Subject: Backup power for branch server racks

Hello,

We fit out server racks for clinics and shops. We need a rack-mounted online uninterruptible power supply, complete with batteries: 10 kW at 230 V, single phase, 4,000 a year. It must carry full load on mains down to 207 V, and take over without a break when mains fails. Three minutes at full load is enough for the generator to start.

Our racks follow IEC 60297: M6 holes in columns 465.1 mm apart, and a 450 mm opening with support rails that carry the weight. You have five units of height, 700 mm of depth over everything except cables, and 40 mm between the posts and the closed door. Rooms reach 40 °C. Cold air comes from the front only and must leave at the rear.

Our lifting table takes 70 kg. If the electronics fail, one technician must be able to exchange them, so that part may weigh 20 kg at most.

Site cables are 10 mm² with M5 ring lugs up to 10 mm wide, and each may be pulled with 90 N. We put our own box over those terminals. With the box on, no finger may reach anything live or turning. Our battery leads have 50 A two-pole flat-contact plugs. The fixed half is 36.5 x 16 mm and 48 mm long, and takes 67 N to push home. Leave an outlet for a second set of batteries.

For monitoring we need RS-232, USB, an emergency-off contact, and a slot for our network card, which needs an opening of 42 x 21 mm.

The works cost should stay under 1,500 euros with batteries. We know that you fold sheet metal and build electronics, and that you have no welding line, so please don't count on one.

Regards,
Purchasing

**Design reasoning**

**What 10 kW for three minutes asks**

At an expected 94% efficiency the machine takes 10,000 / 0.94 = 10.6 kW and loses 640 W as heat. With a 2 A charger (about 550 W) the input at 207 V is 11.2 kW / 207 V = 54 A, so the input breaker is a 63 A type. That rating holds at 30 °C: the maker's derating for the warm air inside must still be worked out, and a larger type fitted if it leaves less than 54 A.

The customer's 50 A plugs set the battery voltage. Sixteen 12 V blocks give 192 V and 10.6 kW / 192 V = 55 A, which is too much. Twenty give 240 V and 44 A; I size the wiring for 46 A. Stock 12 V 9 Ah blocks suit the cost aim, and I expect about four minutes from them.

A rectifier with boost stages holds a bus of ±360 V, and an inverter makes the output from it. On mains failure thyristors connect the battery to the same boost stages. Eight 1,000 µF cans bridge the change: from 360 to 330 V they give 83 J. Each half-wave of the output draws on one half of the bus only, so at its crest 41 J must feed 21 kW, which lasts 2 ms.

**Two cases, because of the lifting table**

The whole machine comes to about 78 kg, of which the blocks alone are 20 x 2.5 = 50 kg. One 5U case would exceed the 70 kg table, and a failed board would mean lifting out the batteries. So a 2U power module of about 16 kg stands above a 3U battery pack of about 62 kg, joined by a plugged lead and an earth strap, which are fitted on site and not in the model. Each has its own rack ears.

**Twenty blocks in three units**

A block is 151 x 65 x 94. Laid on its side it would suit a 2U pack, but plain rows in 450 x 700 then hold at most 19, before walls and breaker. Standing, three rows of six and two crosswise blocks fit a case 438 wide and 132.5 high.

Each row stands in a folded channel, 25 high, of 1.2 galvanised steel, which also stiffens the floor between the rack's rails. Channel bars over the blocks press on 8 mm foam, squeezed to 5.6. Six blocks weigh 147 N and the foam adds about 210 N; over 430 mm that is 19 N·m on a section modulus of about 440 mm³, or 44 MPa. Sponge pads between blocks take up their tolerance. A fuse in the middle of the string lets service staff part it into two halves of 120 V.

**Getting 640 W through a 2U panel**

The module is 86.5 high with 1.0 sheet, which leaves 84.5 inside. A 92 mm fan doesn't fit, so two 80 mm fans draw air from front to rear. I expect about 175 m³/h installed: 640 W / (0.049 m³/s x 1.13 x 1,005) gives 11.5 K of rise.

The inverter and rectifier boards lie ahead of the fans. Their bus capacitors stand in the cool air at the front, either side of a 42 mm lane. Next come pairs of heat sinks, fin tip to fin tip, with the transistors on the outer faces. The chokes stand last, in the warm air. A sheet baffle and a floor seal steer air into the fins. The right-hand bay holds the charger in front and, behind a bulkhead with a window, the thyristors and the filter.

All six sinks are cut from one 6063 extrusion, 34 x 64.8. Separate profiles could be trimmed closer to each load, but would need more dies, and the cost aim decides against them.

**Cases without a weld**

A deep box with a flat lid needs closed corners, which usually means welding. Instead each case is two folded trays that meet near mid-height. Their ends turn in as mitred rims with screw lugs, and end panels lie behind the rims. Galvanised side members back the seam and take the side screws; in the pack they also carry the hold-down bars.

The trays and end panels are punched and folded, since their many holes would make costly dies. Ears, brackets and covers are small and are blanked in dies. Cases, front plates, ears and the module's rear panel are powder coated; the pack's rear panel, the breaker guards and the inner sheet stay in their zinc.

**Keeping live metal off earthed steel**

The lower boards stand with their undersides 8 above the case's underside, and soldered leads end 1.5 to 1.9 below them. That leaves at least 5.1 to the floor, but only 2.6 over the floor's stiffening beads, so a 0.5 polycarbonate liner lies on the beads. The upright sinks stand on moulded feet 3 above their boards. Transistors and diodes lie on silicone pads, and the battery thyristors on alumina.

**Cables, plugs and handles at the rear**

Only 40 mm is free in front, so the front carries just air slots, display, lamps and keys. All cables, plugs and breakers are at the rear.

The five field terminals are nickel-plated brass bars, 10 x 10, moulded into glass-filled PBT at 13 pitch. Barriers leave at least 10.5 for a 10 mm lug. At the cross hole about 49 mm² of brass carries 54 A, or 1.1 A/mm². Two drill spots of 4 mm key each bar: a 90 N pull shears 25 mm² of plastic at 3.6 MPa, even if nothing else holds.

Each battery connector sits on a steel bracket screwed to panel and floor. Pushing a plug home with 67 N stresses the bracket to at most 67 x 14.2 / 16.7 = 57 MPa, at its screw holes. The pack has two such outlets, each with a screwed cover.

Both breakers clip onto folded brackets whose web is a 35 x 1 rail face. The pack's handle stands 20.5 proud in mid-swing, and two angles 21 high flank it.

**What is moulded and what is bought**

At 4,000 a year moulds pay for bezels, display housing, keys, terminal body and insulating parts. Liners and pads are cut on steel-rule dies. Blocks, fans, breakers, connectors, semiconductors, capacitors, resistors, relays and fuses are bought.

**Order of assembly**

In the pack, trays go into the base first, then the rear panel with the connectors and the wired breaker, the front plate, side members, blocks, bars and links. The middle fuse closes the string last, before the lid.

In the module, standoffs and liner go in first, then the equipped rear panel, the boards with their chokes, the thyristors and the power leads. Start board, port board, front plate and baffle follow. Lid, covers, bezel and ears close it.

**Check against the brief**

- 10 kW, and full load at 207 V: sized for it but for the breaker's derating, to be tested.
- No break, and three minutes: to be tested; I estimate four minutes. First the thyristors' take-over must be worked out against the bus's 2 ms, and cans added if it is slower.
- 40 °C: to be tested. I expect sinks near 74 °C and the battery thyristors at 120 °C of their 150.
- Air from front to rear: met for the main stream in the module, where the heat arises. Since the fans hold the module below room pressure, vents in the rear panel would draw air in from behind, so it has none; only the gaps round sockets and breaker can still leak a little. The temperatures of the filter and the input breaker are to be tested without vents. The pack has no fan, only gas vents in front.
- Five units: met, 219 mm for the two cases and about 221 with the gap between them, against 222.25.
- Rack fit: met, 442 mm over the ears' side legs in the 450 opening; slots at 465.1. Each case needs support rails of its own: the ears' slots meet the posts' holes only if the module lies about 1.6 above the pack, so its rails may be at most 1.6 thick there, which the buyer has yet to confirm.
- Depth: met, 636 mm from breaker guards to keys, and 643 with a battery plug in. The customer's box may stand up to 85 off the panel.
- Door: met, the keys stand 28 mm ahead of the posts.
- Heaviest lift 62 kg, exchangeable module 16 kg: met by estimate, to be weighed.
- Lugs, battery plug size and second outlet: met, with 10.5 between barriers, 36.5 x 16 x 48, and two outlets on the pack.
- Cable pull and plug force: the bars' keys (3.6 MPa, against about 60 for the cold plastic) and the bracket (57 MPa, against a yield of at least 140) hold by calculation; terminal body and panel are to be tested.
- RS-232, USB and emergency-off: met, each has its socket. Card slot: the opening is 42 x 21, but the card's length and connector are still to be asked.
- Finger safety: to be tested. Bezel slots are 4 wide and fan guard gaps 5.7. It depends on the customer's terminal box.
- No welding in our shop: met.
- 1,500 euros: not costed, which must be done before release. Stock blocks, one sink profile and unpainted inner sheet serve it.

Weak spots I accept, have dealt with or still have to close:

- Near the end of discharge, at 200 V, the current is 53 A. That is 6% over the rating of breaker and plugs, for a short time, and stays open: the breaker's trip curve must be checked, or a 63 A type fitted, and the buyer asked whether the plugs may carry it.
- The string floats at 273 V, which is 23 V too much for a 250 V DC breaker: it may fail to quench an arc and set the pack on fire. The pack breaker is therefore a two-pole type for 500 V DC, whose poles open plus and minus together, and for current in both directions, as the blocks are also charged through it. It may cost more than the 250 V type.
- Either pack outlet can carry the full current, but not both at once.
- Before service the bus needs some minutes to drain, and longer if the supply board is dead, so it must be measured first. A dead supply board alone would leave the charge standing, so a 100 kΩ resistor lies across each half of the bus on both power boards. Each drains 2,000 µF from 360 to 30 V in 200 s x ln 12 = 497 s, or about eight minutes, and ten if the cans are 20% over their value. It takes 360² / 100,000 = 1.3 W of its 3 W, about 5 W for all four, and lies in the cool air of the lane between the cans.

design.py (build123d, millimetres) builds the pieces and their assembly, and ends with product, the parts list, where each made piece names the folder of its shop programs. Its other words: bodies: what moves as one, the first standing still; joins: how the copies of a body hold; joints: a tree, each at 0 in the pose drawn; holds_by: the pair that keeps a setting, or hand, or load; stops: copies that meet at the end of a range; order: each copy with the way it comes from, and how far; show: about six seconds of the product at work; yearly: how many are made in a year; spec: the ratings, loads, sizes and flows of such a product; drives: what moves each axis; tools: tool points with their payload; harnesses: wires and cables with their ends, holds and runs, cut to length. Part 1 of 5:

FILE: design.py
"""Rack-mount online UPS, 10 kVA: a 2U power module on a 3U, 240 V battery pack. The rear faces -y."""
import math
from collections import namedtuple

from build123d import *


def grid(xs, ys):
    return tuple((x, y) for x in xs for y in ys)


# ---------------------------------------------------------------- Ratings
WATTS, VOLTS = 10000, 230
INPUT_AMPS, HALF_WAVE_AMPS, OUTPUT_AMPS, BATTERY_AMPS = 54, 38, 43.5, 46  # the input at 207 V, with the losses and the charger

# ---------------------------------------------------------------- Cases
WIDTH = 438
DEPTH = 615  # with the bezel
BEZEL_DEPTH = 25
CASE_DEPTH = DEPTH - BEZEL_DEPTH
# Height, sheet, rim width, lug centre from the edge, taller side of a tray, lugs along the rear rim,
# side screws from mid-height, pitch of the rack holes, slots in the bezel.
Case = namedtuple("Case", "h t rim inset tall lugs row rack slots")
MODULE = Case(86.5, 1.0, 4, 6.25, 45, (-195.5, -76.5, 25.5, 154.5), 14, 76.2, 10)  # IEC 60297 bay of 2U
PACK = Case(132.5, 1.2, 7, 7, 66.5, (-204, -59, 204), 20, 120.65, 16)  # IEC 60297 bay of 3U
PLATE_T = 1.2  # end panels, side members, trays
SEAM = 0.5  # between base and lid
MITRE_GAP = 0.3
LUG_R, LUG_BLEND = 4.75, 1.5
FRONT_LUGS = grid((-122, 0, 122), (7,))
SIDE_SCREWS = (40, 195, 350, 505)  # along y
EAR_SCREWS = (540, 570)  # along y
PAINT_PLAY = 0.2  # where painted sheets are stacked
# Ends of the side members, which back the front plates and the module's rear panel
SIDE_FROM, SIDE_TO = {MODULE: MODULE.t + PLATE_T + PAINT_PLAY, PACK: 12}, CASE_DEPTH - PACK.t - PLATE_T - PAINT_PLAY
DIMPLE_D, DIMPLE_H = 7, 1  # the side screws' heads lie in dimples, on whose backs the side members bear
SEAM_RIB, SEAM_RIB_R, SEAM_RIBS = (176, 10), 3, (188, 0, 3, 1)  # a row on the side members, behind the seam
EAR_PAD_D = 9  # pads on the side members, with a clinch nut for each ear screw
STRIP_H = 44
RAIL_H, RAIL_FLANGE = 71.5, 14
RACK_SPAN, RACK_COLUMNS = 482.6, 465.1  # IEC 60297 posts
EAR_T, EAR_LEG, EAR_SLOT = 2, 62, (10, 6.8)
FLANGE_SPANS = {MODULE: [(34, 146), (163, 209)], PACK: [(-195, -68), (-50, 195)]}  # on the rear panels, between the lugs
FLANGE_DEPTH, FLANGE_PLAY, FLANGE_RELIEF = {MODULE: 8.5, PACK: 12}, 0.3, 2
COVER_T = 1.0  # covers, straps, brackets
CLEAR = {2: 2.4, 2.5: 2.9, 3: 3.4, 4: 4.5, 5: 5.5}  # clearance holes
LOOSE = {3: 3.8, 4: 5}  # clearance holes that meet their screws across a bend
COLLAR_H = {3: 1.0, 4: 1.1}  # drawn and tapped collars
CLINCH = {3: (4.2, 6.3, 1.5), 4: (5.4, 7.9, 2), 5: (6.4, 8.7, 2)}  # hole, body and height of self-clinching nuts
PAN = {2: (4, 1.6), 2.5: (5, 2.1), 2.9: (5.5, 2.4), 3: (5.6, 2.4), 4: (7, 2.6), 5: (9.5, 3.7)}  # heads to ISO 7045, M4 to JIS B 1111
SUNK = {4: (4.6, 7.5), 5: (5.2, 6.5)}  # hole and head of countersunk screws
Washer = namedtuple("Washer", "bore outer t")
WASHER = {3: Washer(3.2, 7, 0.5), 4: Washer(4.3, 9, 0.8), 5: Washer(5.3, 10, 1)}  # ISO 7089
CONICAL = {3: Washer(3.2, 7, 0.6), 5: Washer(5.3, 11, 1.2)}  # DIN 6796, drawn flat as they are when tight
TOOTHED = {3: Washer(3.2, 6, 0.4), 4: Washer(4.3, 8, 0.5), 5: Washer(5.3, 10, 0.6)}  # DIN 6797
NUT_H, THIN_NUT_H = 4.7, 2.5  # M5
STANDOFF_H, STANDOFF_D, STANDOFF_CLEAR = 8, 4.2, 5  # M3
BOARD_STANDOFF_D, BOARD_STANDOFF_CLEAR = 5.4, 6.5  # heavy-walled, to bear round the boards' wide holes
PILLAR = {3: (5.5, 6), 5: (8, 12)}  # flats and thread depth of hexagon standoffs
BEAD_W, BEAD_H, BEAD_R, BEAD_END = 14, 2.5, 4, 203  # pressed up across the module's floor, which they stiffen
# Each bead's y and right end; the short ones stop before the earth stud and the thyristors' sink.
BEADS = [(97, 40), *grid((163, 213, 280, 304, 488, 548), (BEAD_END,)), *grid((360, 390, 420), (72,))]

# ---------------------------------------------------------------- Module's rear panel: x, and height over the module's underside
FANS = [(-126.5, MODULE.h / 2), (-22, MODULE.h / 2)]
FAN_SIDE, FAN_PITCH, FAN_BORE, FAN_HUB, FAN_OPENING = 80, 71.5, 76.4, 36, 77
FAN_DEPTH, FAN_FLANGE, FAN_BLADES = 38, 4, 7
STRUT_ANGLE, STRUT_OFFSET, STRUT_DEPTH, STRUT_WIDTHS = 37, 17.5, 3, (3, 3, 3, 5)  # the wide strut carries the leads
FAN_LEAD_D, FAN_LEAD_L, FAN_LEAD_X = 1.4, 24, 21.5
GUARD_WIRE, GUARD_RINGS, GUARD_FIRST, GUARD_STEP = 1.6, 5, 8.2, 7.3
GUARD_SLOT, GUARD_SLOT_R = 5, 43.5  # the spokes dive through the panel here
TERMINAL_AT = (66, 28.5)
TERMINAL_WAYS, TERMINAL_PITCH, TERMINAL_SCREWS = 5, 13, 78.5
TERMINAL_L, TERMINAL_W, TERMINAL_WALL, TERMINAL_PAD, TERMINAL_PAD_W = 88.5, 25, 2.5, 3, 12
TERMINAL_FLOOR = (70, 28)
TERMINAL_WINDOW = tuple(size + 0.5 for size in TERMINAL_FLOOR)
BARRIER_H, BARRIER_DROP, TERMINAL_SEAT, SLEEVE_T, SLEEVE_H = 20, 3, 10, 2, 8
BAR_W, BAR_R, BAR_L, BAR_TAP, BAR_HOLE = 10, 1, 30, 10, 14  # the thread in its end, and its screw behind the panel
BARRIER_BACK = BAR_L - TERMINAL_SEAT + 2  # within the case, the barriers between the bars reach past their ends
BAR_KEY_D, BAR_KEY_DEPTH, BAR_KEY_Z = 4, 1.5, -4.5  # drill spots that the plastic keys into
CLAMP_T = 1.2
BOX_HOLES = [(35, 46.5), (103.5, 46.5)]  # for the installer's terminal box
INPUT_BREAKER_AT, INPUT_STRAP_SCREWS, INPUT_PIVOT = (137.5, 23.5), 31, -8
INPUT_PROUD = 2.5  # nose in front of the panel
MODULE_COVER_AT, MODULE_COVER = (187.5, 43.5), (50, 20)
MODULE_PORT_AT = (186, MODULE_COVER_AT[1])
SLOT_AT, SLOT_COVER, SLOT_SCREWS = (188, 68), (52, 26), 47
SLOT_WINDOW = (42, 21)
GUIDE_L, GUIDE_FROM, GUIDE_WALL = 70, 5, 2  # the card guide, from the panel's outer face
CARD_Z, CARD_SOCKET_Y, CARD_SOCKET_L, CARD_SOCKET_SCREWS = 8.5, 69, 13, 31  # the card's underside over the guide's
LEDGE_SPOTS, LEDGE = grid((-20, 20), (8, 32, 56)), (4, 1.5)
LIP_SPOTS, LIP, LIP_WINDOW, LIP_Z = grid((-19.5, 19.5), (20, 44)), (3, 8, 1.5), (3.8, 9), CARD_Z + 2
MODULE_EARTH_AT = (204.5, 16)
TALL_BLANK_AT, TALL_BLANK, TALL_BLANK_SCREWS = (-193.5, MODULE.h / 2), (37, 76), 55
SMALL_BLANK_AT, SMALL_BLANK, SMALL_BLANK_EARS, SMALL_BLANK_SCREWS = (79, 66.3), (13, 21), (26.7, 8), 20
TALL_OPENING, SMALL_OPENING = (22, 44), (9, 12)  # spare, under the blanks
PORT_BOARD_TOP = 59.6
SERIAL_W, SERIAL_H, SERIAL_POSTS = 30.8, 12.5, 25  # DE-9
SERIAL_AT = (46, PORT_BOARD_TOP + SERIAL_H / 2)
USB_W, USB_H, USB_L = 12, 11, 16  # USB type B
USB_LEGS = 12.04  # between its shield's legs
USB_AT = (93.3, PORT_BOARD_TOP + USB_H / 2)
HEADER_W, HEADER_H, HEADER_L, PLUG_SCREWS = 18, 7, 9.2, 12.8  # 3.81 pitch, with screw flanges
PLUG_L, PLUG_H, PLUG_FLANGE, LOOP_CORE, LOOP_ENDS = 9.5, 11, 5, 1, grid((-1.9, 1.9), (1.8,))
STOP_PLUG_AT, BYPASS_PLUG_AT = (110.2, PORT_BOARD_TOP + HEADER_H / 2), (154.2, 55.3)
PORT_ANGLE_AT = (125.2, 65.6)
SIGNAL_SCREWS = [(151.5, 39.8), (151.5, 72.2)]

# ---------------------------------------------------------------- Pack's rear panel
PACK_BREAKER_AT, PACK_STRAP_SCREWS, PACK_PIVOT = (0, 95), 50, 1
PACK_PROUD = 9
FENCE_X, FENCE_FOOT, FENCE_L, FENCE_HOLE, FENCE_SCREWS = 27.3, 10.5, 38.5, 7, 23.5  # the angles beside the breaker
FENCE_H, FENCE_T = 21, 1.5
PACK_PORT_Z = 45.5
PACK_COVERS, PACK_COVER, PACK_COVER_EARS, COVER_SCREWS = grid((-32, 32), (PACK_PORT_Z,)), (47, 20), (54, 10), 46
PACK_PORTS = [(x + 1.4, z) for x, z in PACK_COVERS]
PORT_SCREWS, PORT_SCREW_DROP = 21, 14.2
PORT_W, PORT_H, PORT_L, PORT_LAP, PORT_HOLES = 36.5, 16, 48, 14.7, (22, 41)  # 50 A flat-contact battery plug
PORT_BODY_W, PORT_HOOD_L = 35, 17  # it is narrower behind its hood
PORT_SETBACK = 5  # its mouth behind the panel's face, which leaves 7 from the blades to the steel cover
CONTACT_BORE = {PACK: 3.5, MODULE: 4.8}  # crimp barrels for AWG10 and AWG8
PORT_WINDOW, CONTACT_PITCH, CONTACT_BARREL, CONTACT_BLADE = (PORT_W + 0.5, PORT_H + 1), 16, 16, (6, 2)
PORT_BRACKET_T, PORT_BRACKET_W, PORT_HEEL = 2, 33, 7  # the heel reaches below the panel's screws
PORT_LEG, PORT_LEG_W, PORT_FOOT, PORT_FOOT_SCREW = 80, 14, 15, 90  # the bracket's rear leg, from the panel's outer face
PORT_FOOT_DROP = MODULE_PORT_AT[1] - STANDOFF_H
PACK_EARTH_AT = (0, 24)

# Modular breakers for the IEC 60715 rail; depths are behind the nose's face.
POLE_W, NOSE_L = 18, 45
BREAKER_L, NOSE_H, RAIL_DEPTH, FOOT_H, DIN_RAIL = 81, 24, 68, 5.5, 35
MOUTH_DEPTH, CAGE_DEPTH = 44, 6  # the terminals' mouths
BARREL_R, BARREL_W, LEVER_L, LEVER_T, INPUT_GRIP, PACK_GRIP = 6.5, 10.5, 13.5, 4, 17, 32
BARREL_FIELD, LABEL_HOLDER = (4, 9, 0.6), 9
PIVOT_DEPTH, THROW, TAIL_L, TAIL_T = 2, 70, 10, 3
STRAP_TAPER = (6, 30)  # between these depths a bracket's legs widen to its rail

# ---------------------------------------------------------------- Front: x runs to the right as seen from the front
WALL, DRAFT, EDGE_R = 2.5, 1, 3
CORNER_R, ROOT_R = 1.25, 0.8  # inside the mouldings
SLOPE = math.tan(math.radians(DRAFT))
SLAT_PITCH, SLAT_GAP, SLAT_MARGIN = 7.6, 4, 7
RIB_PITCH, RIB_T = 35.2, 1.5
RIB_H, RIB_DRAFT, SLAT_DEPTH = 7.5, 0.6, 4.2
PROPS, PROP_PITCH, PROP_W, PROP_PLAY = {MODULE: 1, PACK: 3}, 4 * SLAT_PITCH, 10, 0.3  # on each rib
BADGE, BADGE_X = (41, 18.8), 37.5
MODULE_BEZEL_W, PANEL_W, PANEL_H = 353, 84.5, MODULE.h - 0.3
MODULE_BEZEL_X, PANEL_X = (MODULE_BEZEL_W - WIDTH) / 2, (WIDTH - PANEL_W) / 2
MODULE_HOOKS, PACK_HOOKS = (-124, -18, 123), (-166, -61, 80, 151)  # from the bezel's middle
HOOK_W, HOOK_T, HOOK_BARB, HOOK_LAND, HOOK_TIP, HOOK_LEAN = 12, 1.6, 0.8, 0.5, 3.5, 0.3
HOOK_RAMP = 0.5  # the barb's back takes up the tolerances, and lets go at a firm pull
HOOK_WINDOW = (HOOK_W + 0.6, 4)
FRONT_SLOT, AIR_INLETS, GAS_VENTS = (20, 6), (9, 31, 37, 2), (40, 88, 10, 2)  # pitches and counts in the front plates
WIRE_WINDOW = (40, 24)  # behind the display
WINDOW, WINDOW_Y = 38, 5.2
PANE, PANE_T = 44, 1
KEYS = [(0, 32.7), (-15, -22.3), (15, -22.3), (-15, -31), (15, -31)]
LAMPS, LAMP_D = grid((-28, 28), (35,)), 3  # status and alarm
KEY_L, KEY_W, KEY_PROUD = 21, 5.5, 1
KEY_WALL, KEY_POCKET, KEY_POCKETS, KEY_FOOT_L = 1.5, (6, 2.7), 11.5, 23.5
SWITCH_H, SWITCH_HEAD, KEY_TRAVEL = 7.3, 2.4, 0.25
DISPLAY_BOARD_TOP, PANEL_SPACER, LAMP_SPACER = 14.6, 14, 5.5
PANEL_PLAY = 0.8  # behind the display panel's edge, where the painted rims of base and lid slide in
PANEL_POSTS, KEY_POSTS = grid((-33, 33), (-25, 25)), (*grid((-17, 17), (32.7,)), (0, -26.5))
BOSS_D, PILOT_D, PILOT_FLOOR = 5.8, 2.4, 1.8

# ---------------------------------------------------------------- Inside the module
POWER_T, SIGNAL_T, FILM_T = 2, 1.6, 0.5  # boards and insulating sheet
# Piece, middle, size, thickness, M3 holes, chokes' studs, further length at the rear.
Board = namedtuple("Board", "name at size t holes chokes tail", defaults=((), (), 0))
STAGE_Y, FRONT_Y, BAY_X = 293, 548, 142
STAGE_HOLES = grid((-60, 60), (-58, 39, 212))
INVERTER = Board("Inverter board", (-143, STAGE_Y), (132, 436), POWER_T, grid((-60, 60), (-212,)) + STAGE_HOLES, grid((0,), (-177, -101)))
RECTIFIER = INVERTER._replace(name="Rectifier board", at=(-5, STAGE_Y), holes=grid((-28, 28), (-222,)) + STAGE_HOLES, tail=10)
FILTER = Board("Filter board", (BAY_X, 225), (132, 200), POWER_T, (*grid((-61, 0, 61), (-95, 95)), (-3, 22)), grid((-33, 33), (-43,)))
TRIGGER = Board("Trigger board", (93, 390), (36, 116), SIGNAL_T, (*grid((-13,), (-53, 11, 53)), (13, -53)))
CHARGER = Board("Charger board", (BAY_X, 518), (132, 126), SIGNAL_T, grid((-61, -19, 61), (-58, 58)))
START = Board("Start board", (163, 520), (94, 130), SIGNAL_T, grid((-40, 40), (-60, 56)))
DECK_H, DECK_STUD = 42, 6  # the pillars that carry the start board over the charger
SUPPLY = Board("Supply board", (-169, FRONT_Y), (80, 66), SIGNAL_T, grid((-35, 35), (-28, 28)))
CONTROL = Board("Control board", (-31, FRONT_Y), (184, 66), SIGNAL_T, grid((-87, 8, 87), (-28, 28)))
FLOOR_BOARDS = (INVERTER, RECTIFIER, FILTER, TRIGGER, CHARGER, SUPPLY, CONTROL)
PORT_BOARD = Board("Port board", (80, 25.5), (104, 44), SIGNAL_T)
SIGNAL_BOARD = Board("Signal board", (152.5, 56), (19, 41), SIGNAL_T)
SIGNAL_BOARD = SIGNAL_BOARD._replace(holes=tuple((x - SIGNAL_BOARD.at[0], z - SIGNAL_BOARD.at[1]) for x, z in SIGNAL_SCREWS))
DISPLAY_BOARD = Board("Display board", (0, 0), (76, 78), SIGNAL_T, KEY_POSTS + PANEL_POSTS)
BOARDS = (*FLOOR_BOARDS, START, PORT_BOARD, SIGNAL_BOARD, DISPLAY_BOARD)
BOARD_R, SCREW_HOLE, BOLT_HOLE = 2, 3.2, 5.3
# The long boards float on their screws and studs: 0.2 each way for punching and drilling, and 0.3 for what the floor's beads draw in.
LONG_BOARDS, BOARD_FLOAT = (INVERTER, RECTIFIER, FILTER), 0.5
MOUNT_HOLE = {**dict.fromkeys(BOARDS, SCREW_HOLE), **dict.fromkeys((*FLOOR_BOARDS, START), 3.5), **dict.fromkeys(LONG_BOARDS, 3 + 2 * BOARD_FLOAT)}
STUD_HOLE = 5 + 2 * BOARD_FLOAT
LEAD_PLAY, LEAD_OUT = 0.3, 1.5  # a plated hole over its lead, and the lead's end under the board
LINER_FROM, LINER_TO, LINER_W, LINER_NOTCH = 62, 583, 424, (68, 120)  # the notch leaves the earth stud's corner bare
LINER_TOP = MODULE.t + BEAD_H + FILM_T
EARTH_STUDS, PANEL_STUD_AT = [(88, 104), (-178, 52)], (-180, 13)  # in the floor; and in the rear panel, under the tall blank
RING_LUG_T = 1.2  # an earth lug lies between a toothed and a plain washer
SINK_BASE, SINK_DEPTH, FINS, FIN_T, FIN_PITCH = 8, 34, 10, 1.8, 7  # one profile for all sinks
SINK_H = (FINS - 1) * FIN_PITCH + FIN_T
FACE_TAP, EDGE_TAP = {3: 10, 5: 12}, 9  # depth of the threads in a sink
PAD_T = 0.25
PAD_H, PAD_DROP = 32, 4.5  # a thermal pad's height, and its middle below the screws: it overhangs the sink's lower edge
CERAMIC, CERAMIC_DROP = (25, 30, 0.6), 5.5  # the same for the battery thyristors' alumina pads
SINK_FOOT_W, SINK_FOOT_H = 8, 3  # the upright sinks stand clear of the board, and of the live pads on it
# Length, pitch of the screws in its edges, transistors along it.
Sink = namedtuple("Sink", "length screws devices")
POWER_SINK, CHARGER_SINK = Sink(180, 102, 5), Sink(70, 56, 2)
SINK_Y, SINK_FACE, CHARGER_SINK_X = 39, 35, -31  # on their boards
DEVICE_PITCH, DEVICE_DROP, DEVICE_T, LEG_PITCH, LEG_Z = 34, 2 * FIN_PITCH, 5, 5.45, 2.8  # TO-247
DEVICE_BODY, DEVICE_TOP, LEG_SHOULDER, LEG_D = (15.9, 21), 6.2, (2.4, 4.2, 0.8), 1.2
DEVICE_Z = SINK_FOOT_H + SINK_H / 2 - DEVICE_DROP
INNER_SIDE = {INVERTER: 1, RECTIFIER: -1}  # toward the other board
BUS_CAP, BUS_CAP_XS, BUS_CAP_Y, BUS_CAP_PITCH = (35, 60), (31, -46), 169, 39  # the cans flank a lane that leads the air into the fins
SADDLE_W, SADDLE_H, SADDLE_T, SADDLE_DRAFT = 28, 55, 1.8, 0.7  # between the cans of a pair
SADDLE_WAIST, SADDLE_SEAT = 3, 17  # its wings give to cans 1 over size, which then reach its waist
LANE_X = {board: side * sum(BUS_CAP_XS) / 2 for board, side in INNER_SIDE.items()}
POST = 10  # cube of a solder terminal
LINK_X, LINK_YS, LINK_W, LINK_T = 58, (143, 165, 187), 12, 2  # plus, neutral and minus
LINK_SPAN = RECTIFIER.at[0] - INVERTER.at[0] - 2 * LINK_X
# Links to BS 88-4: pitch of the bolts, length and diameter of the body.
Fuse = namedtuple("Fuse", "span body d")
BATTERY_FUSE, MAINS_FUSE = Fuse(63.5, 48.5, 18), Fuse(42, 27, 17.5)  # the sizes for 690 and for 240 V
FUSES, FUSE_TAG, FUSE_TAG_W, FUSE_CAP = grid((-49, 49), (-187.75,)), 0.8, 12.7, 6  # battery plus and minus
# Sand-filled cartridges with leads, and the like-shaped resistors that drain the bus:
# diameter and length over the caps, length of a cap, diameter and pitch of the leads.
Cartridge = namedtuple("Cartridge", "d long cap lead pitch")
TAP_FUSES = {"Bus tap fuse": Cartridge(10.3, 38, 9.5, 1.2, 40), "Mains tap fuse": Cartridge(6.8, 33, 6.5, 1, 37.5),
             "Battery tap fuse": Cartridge(5.5, 21, 5, 0.8, 25.4), "Drain resistor": Cartridge(5.2, 16.7, 4, 0.8, 25.4)}
TAP_FUSE_LIFT, BUS_FUSE_Y, BUS_FUSE_PITCH = 1, 156, 25  # plus and minus lie along the lane
DRAIN_YS = (192, 204)  # a resistor for each half of the bus lies across the lane, ahead of the fuses
MAINS_TAP_FUSES = [(42.25, 29), (37, 19.5)]  # for the precharge and the mains module
BATTERY_TAP_FUSES, CHARGER_FUSE = [(-34.5, -68), (5.5, -58)], (34, 51)  # plus and minus; the charger's output
RECTIFIER_POSTS = [(-47, -113), (28, -62), (47, -113)]  # plus, neutral, minus
INVERTER_POSTS, INVERTER_FILMS = [(46, -72), (28, -62)], [(-50, -101), (50, -177)]  # line, neutral
# Output line and neutral, input neutral and line, inverter line and neutral, bypass, filtered neutral and line.
FILTER_POSTS = [*grid((-46, -22, 22, 46), (-85,)), (-46, 84), (-7, -2), (-46, 31), (7, -2), (46, 84)]
FILTER_FILM, FILTER_RELAYS = (38, 3), grid((-35, 35), (56,))
# Core: outside, bore, height; the winding's build on its faces; the sleeve that centres it; the winding's ends.
Toroid = namedtuple("Toroid", "outer bore h build sleeve tail")
POWER_CHOKE, FILTER_CHOKE = Toroid(62, 33, 25, 3.5, 24, 4), Toroid(48, 30, 36, 3, 16, 4.4)
BOOST_CHOKE = POWER_CHOKE._replace(h=40, build=6, sleeve=18)  # it carries the whole input, and an inverter leg only half the output
TOROIDS = {INVERTER: ("Power choke", POWER_CHOKE), RECTIFIER: ("Boost choke", BOOST_CHOKE), FILTER: ("Filter choke", FILTER_CHOKE)}
CHOKE_PLATE_D, CHOKE_PLATE_T, CHOKE_GAP = 48, 2, 8
SLEEVE_BORE, CHOKE_SPACER_D = 10, 10
FILTER_COIL_ARC = 144  # of the ring, which the coil of line or of neutral takes
PARTITION_T, PARTITION_PLAY, PARTITION_DRAFT = 3.4, 0.1, 0.5  # between line and neutral in a filter choke; 3 at its ends
CHOKE_PAD_T, CHOKE_PAD_ROOM = 4.5, 3  # sponge between the winding and its upper plate
THYRISTOR_SINK_AT, THYRISTOR_SINK_L, THYRISTOR_SENSOR = (148, 392), 100, (0, -40)
THYRISTOR_SINK_SCREWS = grid((-FIN_PITCH, FIN_PITCH), (-30, 30))
THYRISTOR_XS = (-MAINS_FUSE.span / 2, MAINS_FUSE.span / 2)  # rectifier and bypass
THYRISTOR, THYRISTOR_SCREWS, THYRISTOR_FOOT, THYRISTOR_POLES = (20, 93, 30), 80, 5, (-25, -5, 15)  # module 20
GATE_Y, GATE_Z, GATE_PITCH = 29, 22, 4.6  # the modules' gate and cathode tabs
TRANSFORMER_AT, TRANSFORMER_AXIS = (33, -10), 20
ETD_W, ETD_T, ETD_H, ETD_LEG, ETD_WINDOW, ETD_DEEP = 48.7, 16.5, 24.7, 16.3, 37, 18.1  # ETD 49
BOBBIN_BORE, BOBBIN_TUBE, BOBBIN_D, BOBBIN_L, BOBBIN_CHEEK = 17, 19.4, 35.7, 35, 1.5
BOBBIN_FLANGE = 2.5  # parts primary from secondary, and sets their leakage
BOBBIN_RAIL, BOBBIN_FOOT = (56, 3.5, 6), 3  # length, height and reach of the rails that hold the pins, and their feet
PIN_D, PIN_L, PIN_HEAD, PIN_PITCH, PIN_ROWS, ROW_PINS = 1, 8.5, (1.6, 0.5), 5.08, 40.64, 10  # as on a standard ETD 49 former
LITZ_D, WRAP_D, WIRED_PINS = 1.6, 3.6, (2, 7)  # a winding's ends are wrapped round these pins of its row
BAFFLE_Y, BAFFLE_Z = STAGE_Y + SINK_Y + POWER_SINK.length / 2, STANDOFF_H + POWER_T + SINK_FOOT_H + SINK_H
BAFFLE_SPAN, BAFFLE_L, BAFFLE_FLAP, BAFFLE_SKIRT = (-215, 72.5), 50, 7, 66
BAFFLE_NOTCH = (16, 26)  # the loom and the charger's leads pass the right skirt
FLOOR_SEAL, FLOOR_SEAL_AT = (268, 10, 6), (-78, 420)  # closes the room under the power boards
BULKHEAD_AT, BULKHEAD_T, BULKHEAD_END, BULKHEAD_TOP = (73, 450), 1, 215, 84.5  # its outer corner, and its edges
BULKHEAD_FOOT, BULKHEAD_WING = 46, 32
BULKHEAD_WINDOW, BULKHEAD_WINDOW_Z, BULKHEAD_NOTCH, BULKHEAD_NOTCH_X = (62, 24), 21, (20, 13), 181
BAY_LINER_AT, BAY_LINER = (123, 335), (178, 290)
FAN_LEAD_AT = (37, -22)
SENSOR_T, SENSOR_L, SENSOR_D = 0.8, 14, 4  # thermistor in a ring lug
LOOM_X, LOOM_YS, TIE_POST_H = 68, (488, 420, 360, 280, 163), 25  # the signal loom, between the boards

# ---------------------------------------------------------------- Inside the pack
BLOCK_W, BLOCK_L, BLOCK_H, BLOCK_LID, BLOCK_PITCH, ROW_BLOCKS = 65, 151, 94, 12, 67.2, 6  # 12 V 9 Ah
BLOCK_PAD = (60, 25, 3)  # sponge between the blocks takes up their tolerance and their swelling
CROSS_PLAY = 2  # room for the pad of a block that lies lengthwise
TAB_PITCH, TAB_Y, TAB_L, TAB_H = 45, -65, 10, 5  # 6.3 x 0.8 push-on tabs
ROWS = (189.5, 346.5, 503.5)
CROSS_X, CROSS_Y = 127, 75.5  # the two blocks beside the breaker
TRAY_L, TRAY_H, TRAY_PLAY, TRAY_STUD_X, TRAY_STUD_INSET = 430, 25, 1.3, 209, 12
LANCE_W, LANCE_L = 20, 9
ROW_STOPS = [(((ROW_BLOCKS - 1) * BLOCK_PITCH + BLOCK_W) / 2, -1)]
CROSS_STOPS = [(CROSS_X + BLOCK_L / 2, -1), (CROSS_X - BLOCK_L / 2 - CROSS_PLAY, 1)]
HOLD_L, HOLD_W, HOLD_H, HOLD_SCREWS = 430, 20, 15, 416
HOLD_YS = (CROSS_Y + 2, *(y + 36 * way for y, way in zip(ROWS, (1, -1, 1))))
FOAM_L, FOAM_W, FOAM_T = 400, 15, 8  # squeezed by 30%
CARRIER_Y, CARRIER_W, CARRIER_T = 256, 25, 4  # the insulating bar that carries the fuse in the middle of the string
LID_LINER = (400, 540)
RAIL_TOP = (PACK.h + RAIL_H) / 2
HOLD_TOP = RAIL_TOP + HOLD_H
TRIM_WALL, TRIM_GRIP, TRIMMED_BARS = 1.5, 5, {1: -1, 2: 1}  # edge trim on the bars that the links cross; the leg of each that they are tied to
FUSE_LINK_X, ROW_LINK_X, END_LINK_X = 30, 190, 202  # where they cross
TIE_HOLE, TIE_Z, TIE_HEAD, TIE_BARB = 4, 7, 5.4, 0.4  # a cable tie snaps into the bar's leg under each
STRAP_W, STRAP_T, SLEEVED_LINK = 3.6, 1.1, 6
LINK_OVER = HOLD_TOP + TRIM_WALL + SLEEVED_LINK / 2 + 0.2  # sleeved links lie on the trim
TIE_LOOP = (0, LINK_OVER - RAIL_TOP - TIE_Z, TIE_HEAD - STRAP_W / 2)
BLOCK_Z = PACK.t + PLATE_T

UP = (Align.CENTER, Align.CENTER, Align.MIN)
DOWN = (Align.CENTER, Align.CENTER, Align.MAX)


# ================================================================ Features that several pieces share
def across(pitch, at=(0, 0)):
    return [(at[0] - pitch / 2, at[1]), (at[0] + pitch / 2, at[1])]


def above(pitch, at=(0, 0)):
    return [(at[0], at[1] - pitch / 2), (at[0], at[1] + pitch / 2)]


def shifted(spots, at):
    return [(x + at[0], y + at[1]) for x, y in spots]


def spaced(count, pitch):
    return [(k - (count - 1) / 2) * pitch for k in range(count)]


def folded(path, t):
    """Section of sheet folded square at an inside radius of t; the metal lies to the left of the path."""
    points = [Vector(p) for p in path]
    lefts = [(b - a).normalized().rotate(Axis.Z, 90) * t for a, b in zip(points, points[1:])]
    back = [p + a + b for p, a, b in zip(points[1:], lefts, lefts[1:])]
    with BuildSketch() as section:
        Polygon(*points, points[-1] + lefts[-1], *back[::-1], points[0] + lefts[0], align=None)
        for p, q, a, b in zip(points[1:], back, lefts, lefts[1:]):
            inner, outer = (q, p) if a.cross(b).Z > 0 else (p, q)
            fillet(section.vertices().sort_by_distance(inner)[0], t)
            fillet(section.vertices().sort_by_distance(outer)[0], 2 * t)
    return section.sketch


def holes(spots, d, depth=None, face=Plane.XY):
    with Locations(face), Locations(*spots):
        Hole(d / 2, depth)


def sunk_holes(spots, size, t, face=Plane.XY):
    with Locations(face), Locations(*spots):
        CounterSinkHole(SUNK[size][0] / 2, SUNK[size][1] / 2, t, 90)


def collars(spots, size, t, face=Plane.XY):
    """Collars, drawn out of the back of the sheet that lies under the face."""
    with Locations(face), Locations(*spots):
        Cylinder((size + t) / 2, t + COLLAR_H[size], align=DOWN)
        Cylinder(size / 2, t + COLLAR_H[size], align=DOWN, mode=Mode.SUBTRACT)


def inside_edges(builder):
    return builder.edges().filter_by(lambda edge: edge.is_interior)


def dimples(spots, d, hole, t, face):
    """Flat-bottomed and pierced, with walls at 45 degrees."""
    for level, mode in ((-t, Mode.ADD), (0, Mode.SUBTRACT)):
        with Locations(face.offset(level)), Locations(*spots):
            Cone(d / 2, d / 2 + DIMPLE_H, DIMPLE_H, align=DOWN, mode=mode)
    holes(spots, hole, t + DIMPLE_H, face)


def leads(spec):
    """The pins of a part that is soldered into a board."""
    for d, spots in spec.pins:
        with Locations(spec.seat), Locations(*spots):
            Cylinder(d / 2, spec.t + LEAD_OUT, align=DOWN)


def choke_tails(toroid, *ways):
    """A coil's start and finish, which stand outside the ring in the given quarters."""
    x, y = (toroid.outer + toroid.tail) / 2, (CHOKE_GAP + toroid.tail + 1) / 2
    return Leads(Plane.XY.offset(-CHOKE_PLATE_T), POWER_T, [(toroid.tail, [(u * x, v * y) for u, v in ways])])


def lying(drop, z=0):
    """The board's face under a part that lies on its -y side."""
    return Plane((0, -drop, z), (1, 0, 0), (0, 1, 0))


def side_lug(case):
    """The lug at the top of a tray's taller side."""
    return WIDTH / 2 - case.inset, case.tall - LUG_R


def base_lugs(case):
    return [(x, case.inset) for x in case.lugs] + ([side_lug(case)] if case is PACK else [])


def lid_lugs(case):
    x, z = side_lug(case)
    return [*((u, case.h - case.inset) for u in case.lugs), (-x, case.h - z)]


def front_lugs(case, way):
    return [(x, way * (case.h / 2 - inset)) for x, inset in FRONT_LUGS]


def slot_edge(case):
    """The hooks stand at the inner edge of a bezel's top and bottom slots, and lean outward by their draft."""
    return spaced(case.slots, SLAT_PITCH)[-1] - SLAT_GAP / 2


def hook_line(case):
    return slot_edge(case) + HOOK_LEAN


def hook_catch(case):
    return -case.t - PLATE_T - PAINT_PLAY


def port_screws(at):
    return across(PORT_SCREWS, (at[0], at[1] - PORT_SCREW_DROP))


def port_feet(case, ports):
    return [(x, case.t + PORT_FOOT_SCREW) for x, _ in ports]


def tray_studs(block):
    return grid((-TRAY_STUD_X, TRAY_STUD_X), spaced(2, block - 2 * TRAY_STUD_INSET))


FAN_HOLES = grid(spaced(2, FAN_PITCH), spaced(2, FAN_PITCH))
LEAD_GROOVE = Rot(0, 0, STRUT_ANGLE - 90) * Pos(FAN_LEAD_X, STRUT_OFFSET - STRUT_WIDTHS[-1] / 2)
FAN_SCREWS = [spot for at in FANS for spot in shifted(FAN_HOLES, at)]
FENCE_SPOTS = [spot for at in across(2 * (FENCE_X + FENCE_HOLE), PACK_BREAKER_AT) for spot in above(FENCE_SCREWS, at)]
WAYS = grid(spaced(TERMINAL_WAYS, TERMINAL_PITCH), (0,))
PORT_FEET = {PACK: port_feet(PACK, PACK_PORTS), MODULE: port_feet(MODULE, [MODULE_PORT_AT])}
BOARD_STANDOFFS = [spot for b in FLOOR_BOARDS for spot in shifted(b.holes, b.at)]
M3_STANDOFFS = [*shifted(THYRISTOR_SINK_SCREWS, THYRISTOR_SINK_AT), *PORT_FEET[MODULE]]
PIN_XS = spaced(ROW_PINS, PIN_PITCH)
BOBBIN_PINS = [Rot(0, turn, 0) * Pos(x, -TRANSFORMER_AXIS, PIN_ROWS / 2) * Rot(-90, 0, 0) for turn in (0, 180) for x in PIN_XS]
CHOKE_STUDS = [spot for b in FLOOR_BOARDS for spot in shifted(b.chokes, b.at)]
BAFFLE_SCREWS = [spot for b in INNER_SIDE for spot in across(2 * SINK_FACE - SINK_BASE, (b.at[0], STAGE_Y + SINK_Y + POWER_SINK.screws / 2))]
TRAY_SPOTS = [spot for y in ROWS for spot in shifted(tray_studs(BLOCK_L), (0, y))] + shifted(tray_studs(BLOCK_W), (0, CROSS_Y))
# The board's face in the piece, its thickness, and the leads in the order of their numbers, by diameter
Leads = namedtuple("Leads", "seat t pins")
LEADS = {
    **dict.fromkeys(("Transistor", "Charger transistor", "Clamp diode", "Boost diode", "Battery thyristor"),
                    Leads(lying(DEVICE_Z, LEG_Z), POWER_T, [(LEG_D, grid(spaced(3, LEG_PITCH), (0,)))])),
    "Bus capacitor": Leads(Plane.XY, POWER_T, [(1.7, above(10))]),
    "Film capacitor": Leads(Plane.XY, POWER_T, [(1.2, across(37.5))]),
    "Solder terminal": Leads(Plane.XY, POWER_T, [(1.6, grid((-4, 4), (-4, 0, 4)))]),
    "Relay": Leads(Plane.XY, POWER_T, [(0.9, above(8, (-15, 0))), (2.3, [(x, y) for y in (-10, 10) for x in (6, 10.5, 15)])]),
    **{name: Leads(Plane.XY, POWER_T, [(size.lead, across(size.pitch))]) for name, size in TAP_FUSES.items()},
    "Power choke winding": choke_tails(POWER_CHOKE, (1, -1), (1, 1)),
    "Boost choke winding": choke_tails(BOOST_CHOKE, (1, -1), (1, 1)),
    "Filter choke winding": choke_tails(FILTER_CHOKE, (1, 1), (-1, 1)),
    "Bobbin pin": Leads(Plane.XY, SIGNAL_T, [(PIN_D, [(0, 0)])]),
    "Serial socket": Leads(lying(SERIAL_H / 2), SIGNAL_T, [(0.7, grid(spaced(5, -2.77), (11.7,)) + grid(spaced(4, -2.77), (8.9,))),
                                                          (2.9, across(SERIAL_POSTS, (0, 10.3)))]),
    "USB socket": Leads(lying(USB_H / 2), SIGNAL_T, [(0.6, across(-2.5, (0, 14.8)) + across(2.5, (0, 12.8))), (2, across(USB_LEGS, (0, 10.1)))]),
    "Stop header": Leads(lying(HEADER_H / 2), SIGNAL_T, [(0.9, [(x, 8) for x, _ in LOOP_ENDS])]),
    "Bypass header": Leads(Plane.XY.offset(-HEADER_L), SIGNAL_T, [(0.9, [(x, 0) for x, _ in LOOP_ENDS])]),
    "Board angle": Leads(lying(PORT_ANGLE_AT[1] - PORT_BOARD_TOP), SIGNAL_T, [(1.3, across(5, (0, 7)))]),
    "Display": Leads(Plane.XY, SIGNAL_T, [(0.5, [*grid(spaced(18, 2), (-20,)), *grid(spaced(18, -2), (20,)), *above(4, (21, 0))])]),
    **dict.fromkeys(("Status lamp", "Alarm lamp"), Leads(Plane.XY, SIGNAL_T, [(0.6, across(2.54))])),
    "Key switch": Leads(Plane.XY, SIGNAL_T, [(0.7, across(6.5, (0, 2.25)) + across(6.5, (0, -2.25)))]),
}


# ================================================================ Cases
def shell(case, rear_lugs):
    """A tray with its taller side at +x and a mitred rim, with screw lugs, turned in at each end."""
    t, bend, half = case.t, 2 * case.t, WIDTH / 2
    sides = {1: case.tall, -1: case.h - case.tall - SEAM}
    corner, mitre = bend + MITRE_GAP, case.rim + MITRE_GAP
    root = Plane.XZ.offset(-bend)
    with BuildPart() as tray:
        with BuildSketch(root):
            add(folded([(-half, sides[-1]), (-half, 0), (half, 0), (half, sides[1])], t))
        extrude(amount=bend - CASE_DEPTH / 2)
        with Locations(*across(WIDTH, (0, bend))):  # corner reliefs
            Box(2 * corner, 2 * t, 2 * corner, mode=Mode.SUBTRACT)
        with BuildSketch(root):
            Rectangle(WIDTH - 2 * corner, t, align=(Align.CENTER, Align.MIN))
        revolve(axis=Axis((0, bend, bend), (-1, 0, 0)), revolution_arc=90)
        for way, top in sides.items():
            with BuildSketch(root), Locations((way * (half - t / 2), corner)):
                Rectangle(t, top - corner, align=(Align.CENTER, Align.MIN))
            revolve(axis=Axis((way * (half - bend), bend, 0), (0, 0, -way)), revolution_arc=90)
        mirror(about=Plane.XZ.offset(-CASE_DEPTH / 2))
        for y, lugs in ((t, rear_lugs), (CASE_DEPTH, FRONT_LUGS)):
            with BuildSketch(Plane.XZ.offset(-y)) as rim:
                Polygon((corner - half, bend), (half - corner, bend), (half - mitre, case.rim), (mitre - half, case.rim), align=None)
                for way, top in sides.items():
                    edge, lip = way * (half - bend), way * (half - case.rim)
                    Polygon(*[(edge, corner), (edge, top), (lip, top), (lip, mitre)][::way], align=None)
                for x, z in lugs:
                    on_side = z > 2 * case.inset
                    with Locations((half, z) if on_side else (x, 0)):
                        SlotCenterToCenter(2 * (half - x if on_side else z), 2 * LUG_R, rotation=0 if on_side else 90)
                    roots = [(half - case.rim, z - LUG_R)] if on_side else across(2 * LUG_R, (x, case.rim))
                    fillet([rim.vertices().sort_by_distance(spot)[0] for spot in roots], LUG_BLEND)
                with Locations((0, case.h / 2)):
                    Rectangle(WIDTH - 2 * bend, case.h - 2 * bend, mode=Mode.INTERSECT)
            extrude(amount=t)
        holes(rear_lugs, CLEAR[4], t, Plane.XZ)
        holes(FRONT_LUGS, CLEAR[3], t, Plane.XZ.offset(t - CASE_DEPTH))
        for way in sides:
            wall = Plane((way * half, 0, case.h / 2 - case.row), (0, 1, 0), (way, 0, 0))
            dimples([(y, 0) for y in SIDE_SCREWS], DIMPLE_D, CLEAR[3], t, wall)
            holes([(y, 0) for y in EAR_SCREWS], CLEAR[4], t, wall)
    return tray.part


def make_module_base():
    with BuildPart() as base:
        add(shell(MODULE, base_lugs(MODULE)))
        for level, mode in ((MODULE.t, Mode.ADD), (0, Mode.SUBTRACT)):
            with BuildSketch(Plane.XY.offset(level)):
                for y, end in BEADS:
                    with Locations(((end - BEAD_END) / 2, y)):
                        RectangleRounded(BEAD_END + end + 2 * BEAD_H, BEAD_W + 2 * BEAD_H, BEAD_R + BEAD_H)
            extrude(amount=BEAD_H, taper=45, mode=mode)
        holes(M3_STANDOFFS, STANDOFF_D, MODULE.t)
        holes(BOARD_STANDOFFS, BOARD_STANDOFF_D, MODULE.t)
        holes(CHOKE_STUDS + EARTH_STUDS, 5, MODULE.t)
    return base.part


def make_module_lid():
    return shell(MODULE, [(-x, MODULE.h - z) for x, z in lid_lugs(MODULE)])


def make_pack_base():
    with BuildPart() as base:
        add(shell(PACK, base_lugs(PACK)))
        holes(TRAY_SPOTS, 4, PACK.t)
        holes(PORT_FEET[PACK], STANDOFF_D, PACK.t)
    return base.part


def make_pack_lid():
    return shell(PACK, [(-x, PACK.h - z) for x, z in lid_lugs(PACK)])


def end_plate(case):
    """Outline of an end panel, which clears the bends of the rim."""
    with BuildSketch() as outline:
        RectangleRounded(WIDTH - 4 * case.t, case.h - 4 * case.t, 1)
    return outline.sketch


def rear_plate(case):
    """An end panel, stiffened by flanges along its upper and lower edge"""
    low, high, bend = case.t + FLANGE_PLAY, case.h - case.t - FLANGE_PLAY, 2 * PLATE_T
    with BuildPart() as plate:
        with BuildSketch():
            with Locations((0, case.h / 2)):
                add(end_plate(case))
            for start, end in FLANGE_SPANS[case]:  # with a relief at each end
                with Locations(*grid(((start + end) / 2,), (low, high))):
                    Rectangle(end - start + 2 * FLANGE_RELIEF, 2 * bend, mode=Mode.SUBTRACT)
        extrude(amount=-PLATE_T)
        for start, end in FLANGE_SPANS[case]:
            with BuildSketch(Plane.YZ.offset(start)):
                add(folded([(high, -FLANGE_DEPTH[case]), (high, 0), (low, 0), (low, -FLANGE_DEPTH[case])], PLATE_T))
            extrude(amount=end - start)
    return plate.part


def dee(wide, high):
    """The D of a serial socket."""
    lean = high * math.tan(math.radians(10))
    with BuildSketch() as outline:
        Polygon((lean - wide / 2, -high / 2), (wide / 2 - lean, -high / 2), (wide / 2, high / 2), (-wide / 2, high / 2), align=None)
        fillet(outline.vertices(), high * 0.3)
    return outline.sketch


def make_module_rear_panel():
    with BuildPart() as panel:
        add(rear_plate(MODULE))
        with BuildSketch():
            with Locations(*FANS):
                Circle(FAN_OPENING / 2)
                for angle in (45, -45):
                    SlotCenterToCenter(2 * GUARD_SLOT_R, GUARD_SLOT, rotation=angle)
            for at, size in ((TERMINAL_AT, TERMINAL_WINDOW), (INPUT_BREAKER_AT, (NOSE_L + 1, POLE_W + 1)),
                             (MODULE_PORT_AT, PORT_WINDOW), (SLOT_AT, SLOT_WINDOW), (USB_AT, (USB_W + 0.6, USB_H + 0.6)),
                             (STOP_PLUG_AT, (HEADER_W + 0.6, HEADER_H + 0.6)), (BYPASS_PLUG_AT, (HEADER_H + 0.6, HEADER_W + 0.6)),
                             (TALL_BLANK_AT, TALL_OPENING), (SMALL_BLANK_AT, SMALL_OPENING)):
                with Locations(at):
                    Rectangle(*size)
            with Locations(SERIAL_AT):
                add(dee(18, 9))
        extrude(amount=-PLATE_T, mode=Mode.SUBTRACT)
        sunk_holes(FAN_SCREWS, 5, PLATE_T)
        holes([*across(SERIAL_POSTS, SERIAL_AT), PORT_ANGLE_AT, *SIGNAL_SCREWS, *above(INPUT_STRAP_SCREWS, INPUT_BREAKER_AT)], CLEAR[3])
        holes(port_screws(MODULE_PORT_AT), CLEAR[4])
        holes([*across(SLOT_SCREWS, SLOT_AT), *above(TALL_BLANK_SCREWS, TALL_BLANK_AT)], 2)  # tapped M2
        holes(above(SMALL_BLANK_SCREWS, SMALL_BLANK_AT), 2.5)  # tapped M2.5
        collars([*BOX_HOLES, *across(COVER_SCREWS, MODULE_COVER_AT)], 3, PLATE_T)
        collars([*base_lugs(MODULE), *lid_lugs(MODULE), *across(TERMINAL_SCREWS, TERMINAL_AT)], 4, PLATE_T)
        holes([MODULE_EARTH_AT], CLINCH[4][0])
        holes([PANEL_STUD_AT], 5)
    return panel.part

def make_pack_rear_panel():
    with BuildPart() as panel:
        add(rear_plate(PACK))
        with BuildSketch():
            with Locations(PACK_BREAKER_AT):
                Rectangle(NOSE_L + 1, 2 * POLE_W + 1)
            with Locations(*PACK_PORTS):
                Rectangle(*PORT_WINDOW)
        extrude(amount=-PLATE_T, mode=Mode.SUBTRACT)
        holes([*above(PACK_STRAP_SCREWS, PACK_BREAKER_AT), *(spot for at in PACK_PORTS for spot in port_screws(at))], CLEAR[4])
        collars([*FENCE_SPOTS, *(spot for at in PACK_COVERS for spot in across(COVER_SCREWS, at))], 3, PLATE_T)
        collars([*base_lugs(PACK), *lid_lugs(PACK)], 4, PLATE_T)
        holes([PACK_EARTH_AT], CLINCH[5][0])
    return panel.part


def front_plate(case, hooks):
    """The steel plate behind a bezel, with windows for its hooks"""
    with BuildPart() as plate:
        with BuildSketch():
            add(end_plate(case))
            with Locations(*[(x, way * (hook_line(case) - HOOK_WINDOW[1] / 2)) for x in hooks for way in (-1, 1)]):
                Rectangle(*HOOK_WINDOW, mode=Mode.SUBTRACT)
        extrude(amount=-PLATE_T)
        collars(front_lugs(case, -1) + front_lugs(case, 1), 3, PLATE_T)
    return plate.part


def make_module_front_plate():
    with BuildPart() as plate:
        add(front_plate(MODULE, [x + MODULE_BEZEL_X for x in MODULE_HOOKS]))
        with BuildSketch():
            with Locations((MODULE_BEZEL_X, 0)), GridLocations(*AIR_INLETS):
                SlotOverall(*FRONT_SLOT, rotation=90)
            with Locations((PANEL_X, 0)):
                RectangleRounded(*WIRE_WINDOW, 3)
        extrude(amount=-PLATE_T, mode=Mode.SUBTRACT)
        holes(shifted(PANEL_POSTS, (PANEL_X, 0)), CLEAR[3])
    return plate.part


def make_pack_front_plate():
    with BuildPart() as plate:
        add(front_plate(PACK, PACK_HOOKS))
        with BuildSketch(), GridLocations(*GAS_VENTS):
            SlotOverall(*FRONT_SLOT)
        extrude(amount=-PLATE_T, mode=Mode.SUBTRACT)
    return plate.part


def side_forms(case):
    """Ribs that back the seam, a row of tapped collars for each tray, and pads under the ear."""
    for level, mode in ((0, Mode.ADD), (-PLATE_T, Mode.SUBTRACT)):
        with BuildSketch(Plane.YZ.offset(level)) as rib, Locations(((SIDE_FROM[case] + SIDE_TO) / 2, 0)), GridLocations(*SEAM_RIBS):
            RectangleRounded(*(size + 2 * DIMPLE_H for size in SEAM_RIB), SEAM_RIB_R + DIMPLE_H)
        extrude(rib.sketch, DIMPLE_H, taper=45, mode=mode)
    rows = (-case.row, case.row)
    collars(grid(SIDE_SCREWS, rows), 3, PLATE_T, Plane.YZ)
    dimples(grid(rows, EAR_SCREWS), EAR_PAD_D, CLINCH[4][0], PLATE_T, Plane.ZY.offset(PLATE_T))


def make_side_strip():
    """Joins the module's base and lid along their seam"""
    with BuildPart() as strip:
        with BuildSketch(Plane.YZ), Locations((SIDE_TO, 0)):
            Rectangle(SIDE_TO - SIDE_FROM[MODULE], STRIP_H, align=(Align.MAX, Align.CENTER))
        extrude(amount=-PLATE_T)
        side_forms(MODULE)
    return strip.part


def make_side_rail():
    """Joins the pack's base and lid and carries the hold-down bars, either way up"""
    with BuildPart() as rail:
        with BuildSketch(Plane.XZ.offset(-SIDE_TO)):
            add(folded([(-RAIL_FLANGE, -RAIL_H / 2), (0, -RAIL_H / 2), (0, RAIL_H / 2), (-RAIL_FLANGE, RAIL_H / 2)], PLATE_T))
        extrude(amount=SIDE_TO - SIDE_FROM[PACK])
        side_forms(PACK)
        for way in (-1, 1):
            flange = Plane(((HOLD_SCREWS - WIDTH) / 2 + PACK.t + DIMPLE_H, 0, way * RAIL_H / 2), (0, 1, 0), (0, 0, way))
            collars([(y, 0) for y in (*HOLD_YS, CARRIER_Y)], 4, PLATE_T, flange)
    return rail.part


def ear(case):
    """Rack ear, with slots for M6 screws in IEC 60297 posts."""
    reach = (RACK_SPAN - WIDTH) / 2
    with BuildPart() as angle:
        with BuildSketch():
            add(folded([(reach, 0), (0, 0), (0, -EAR_LEG)], EAR_T))
        extrude(amount=case.h / 2, both=True)
        fillet(angle.edges().filter_by(Axis.Y).group_by(Axis.X)[-1] + angle.edges().filter_by(Axis.X).group_by(Axis.Y)[0], 2)
        with BuildSketch(Plane.XZ), Locations(*above(case.rack, ((RACK_COLUMNS - WIDTH) / 2, 0))):
            SlotOverall(*EAR_SLOT)
        extrude(amount=EAR_T, mode=Mode.SUBTRACT)
        sunk_holes([(y - CASE_DEPTH, z) for y in EAR_SCREWS for z in (-case.row, case.row)], 4, EAR_T, Plane.YZ.offset(EAR_T))
    return angle.part


def make_module_ear():
    return ear(MODULE)


def make_pack_ear():
    return ear(PACK)


# ================================================================ Covers and brackets on the rear panels
def make_tall_blank():
    lugs = [spot for spot in base_lugs(MODULE) + lid_lugs(MODULE) if spot[0] < FANS[0][0]]
    with BuildPart() as blank:
        with BuildSketch():
            RectangleRounded(*TALL_BLANK, 1)
            with Locations(*shifted(lugs, (-TALL_BLANK_AT[0], -TALL_BLANK_AT[1]))):
                Circle(LUG_R + 1.25, mode=Mode.SUBTRACT)  # a third notch clears the side lug, so that it lies flat
        extrude(amount=COVER_T)
        holes(above(TALL_BLANK_SCREWS), CLEAR[2])
    return blank.part


def eared_cover(size, ears, corner, turn=0):
    """Outline of a plate with a round ear blended into each end."""
    with BuildSketch() as outline:
        plate = RectangleRounded(*size, corner)
        bar = SlotOverall(*ears, rotation=turn)
        fillet([root for root in outline.vertices() if max(root.distance_to(shape.wire()) for shape in (plate, bar)) < 0.01], 1)
    return outline.sketch


def make_small_blank():
    with BuildPart() as blank:
        extrude(eared_cover(SMALL_BLANK, SMALL_BLANK_EARS, 4, 90), COVER_T)
        holes(above(SMALL_BLANK_SCREWS), CLEAR[2.5])
    return blank.part


def make_slot_cover():
    with BuildPart() as cover:
        with BuildSketch():
            RectangleRounded(*SLOT_COVER, 0.8)
        extrude(amount=COVER_T)
        holes(across(SLOT_SCREWS), CLEAR[2])
    return cover.part


def make_module_port_cover():
    with BuildPart() as cover:
        with BuildSketch():
            RectangleRounded(MODULE_COVER[0] + 1.5, MODULE_COVER[1], 3)  # longer, for a web beside the holes
        extrude(amount=COVER_T)
        holes(across(COVER_SCREWS), CLEAR[3])
    return cover.part


def make_pack_port_cover():
    with BuildPart() as cover:
        extrude(eared_cover(PACK_COVER, PACK_COVER_EARS, 1.5), COVER_T)
        holes(across(COVER_SCREWS), CLEAR[3])
    return cover.part


def make_breaker_guard():
    with BuildPart() as guard:
        with BuildSketch(Plane.XZ):
            add(folded([(0, FENCE_H), (0, 0), (FENCE_FOOT, 0)], FENCE_T))
        extrude(amount=FENCE_L / 2, both=True)
        fillet(guard.edges().filter_by(Axis.Z).group_by(Axis.X)[-1] + guard.edges().filter_by(Axis.X).group_by(Axis.Z)[-1], 2)
        holes(above(FENCE_SCREWS, (FENCE_HOLE, 0)), CLEAR[3])
    return guard.part


def breaker_strap(poles, proud, pitch, size):
    """A hat round the breaker; its web is the 35 x 1 face of an IEC 60715 rail"""
    deep, leg, toe = RAIL_DEPTH - proud - PLATE_T, poles * POLE_W / 2 + COVER_T, pitch / 2 + 1.5 * size
    with BuildPart() as strap:
        with BuildSketch(Plane.YZ):
            add(folded([(toe, 0), (leg, 0), (leg, -deep), (-leg, -deep), (-leg, 0), (-toe, 0)], COVER_T))
        extrude(amount=DIN_RAIL / 2, both=True)
        with BuildSketch(Plane.XZ):  # the legs narrow toward the feet
            Polygon((2 * size, 0), (2 * size, -STRAP_TAPER[0]), (DIN_RAIL / 2, -STRAP_TAPER[1]), (DIN_RAIL / 2, 0), align=None)
            mirror(about=Plane.YZ)
        extrude(amount=toe, both=True, mode=Mode.SUBTRACT)
        holes(above(pitch), CLINCH[size][0], COVER_T)
    return strap.part


def make_input_strap():
    return breaker_strap(1, INPUT_PROUD, INPUT_STRAP_SCREWS, 3)


def make_pack_strap():
    return breaker_strap(2, PACK_PROUD, PACK_STRAP_SCREWS, 4)
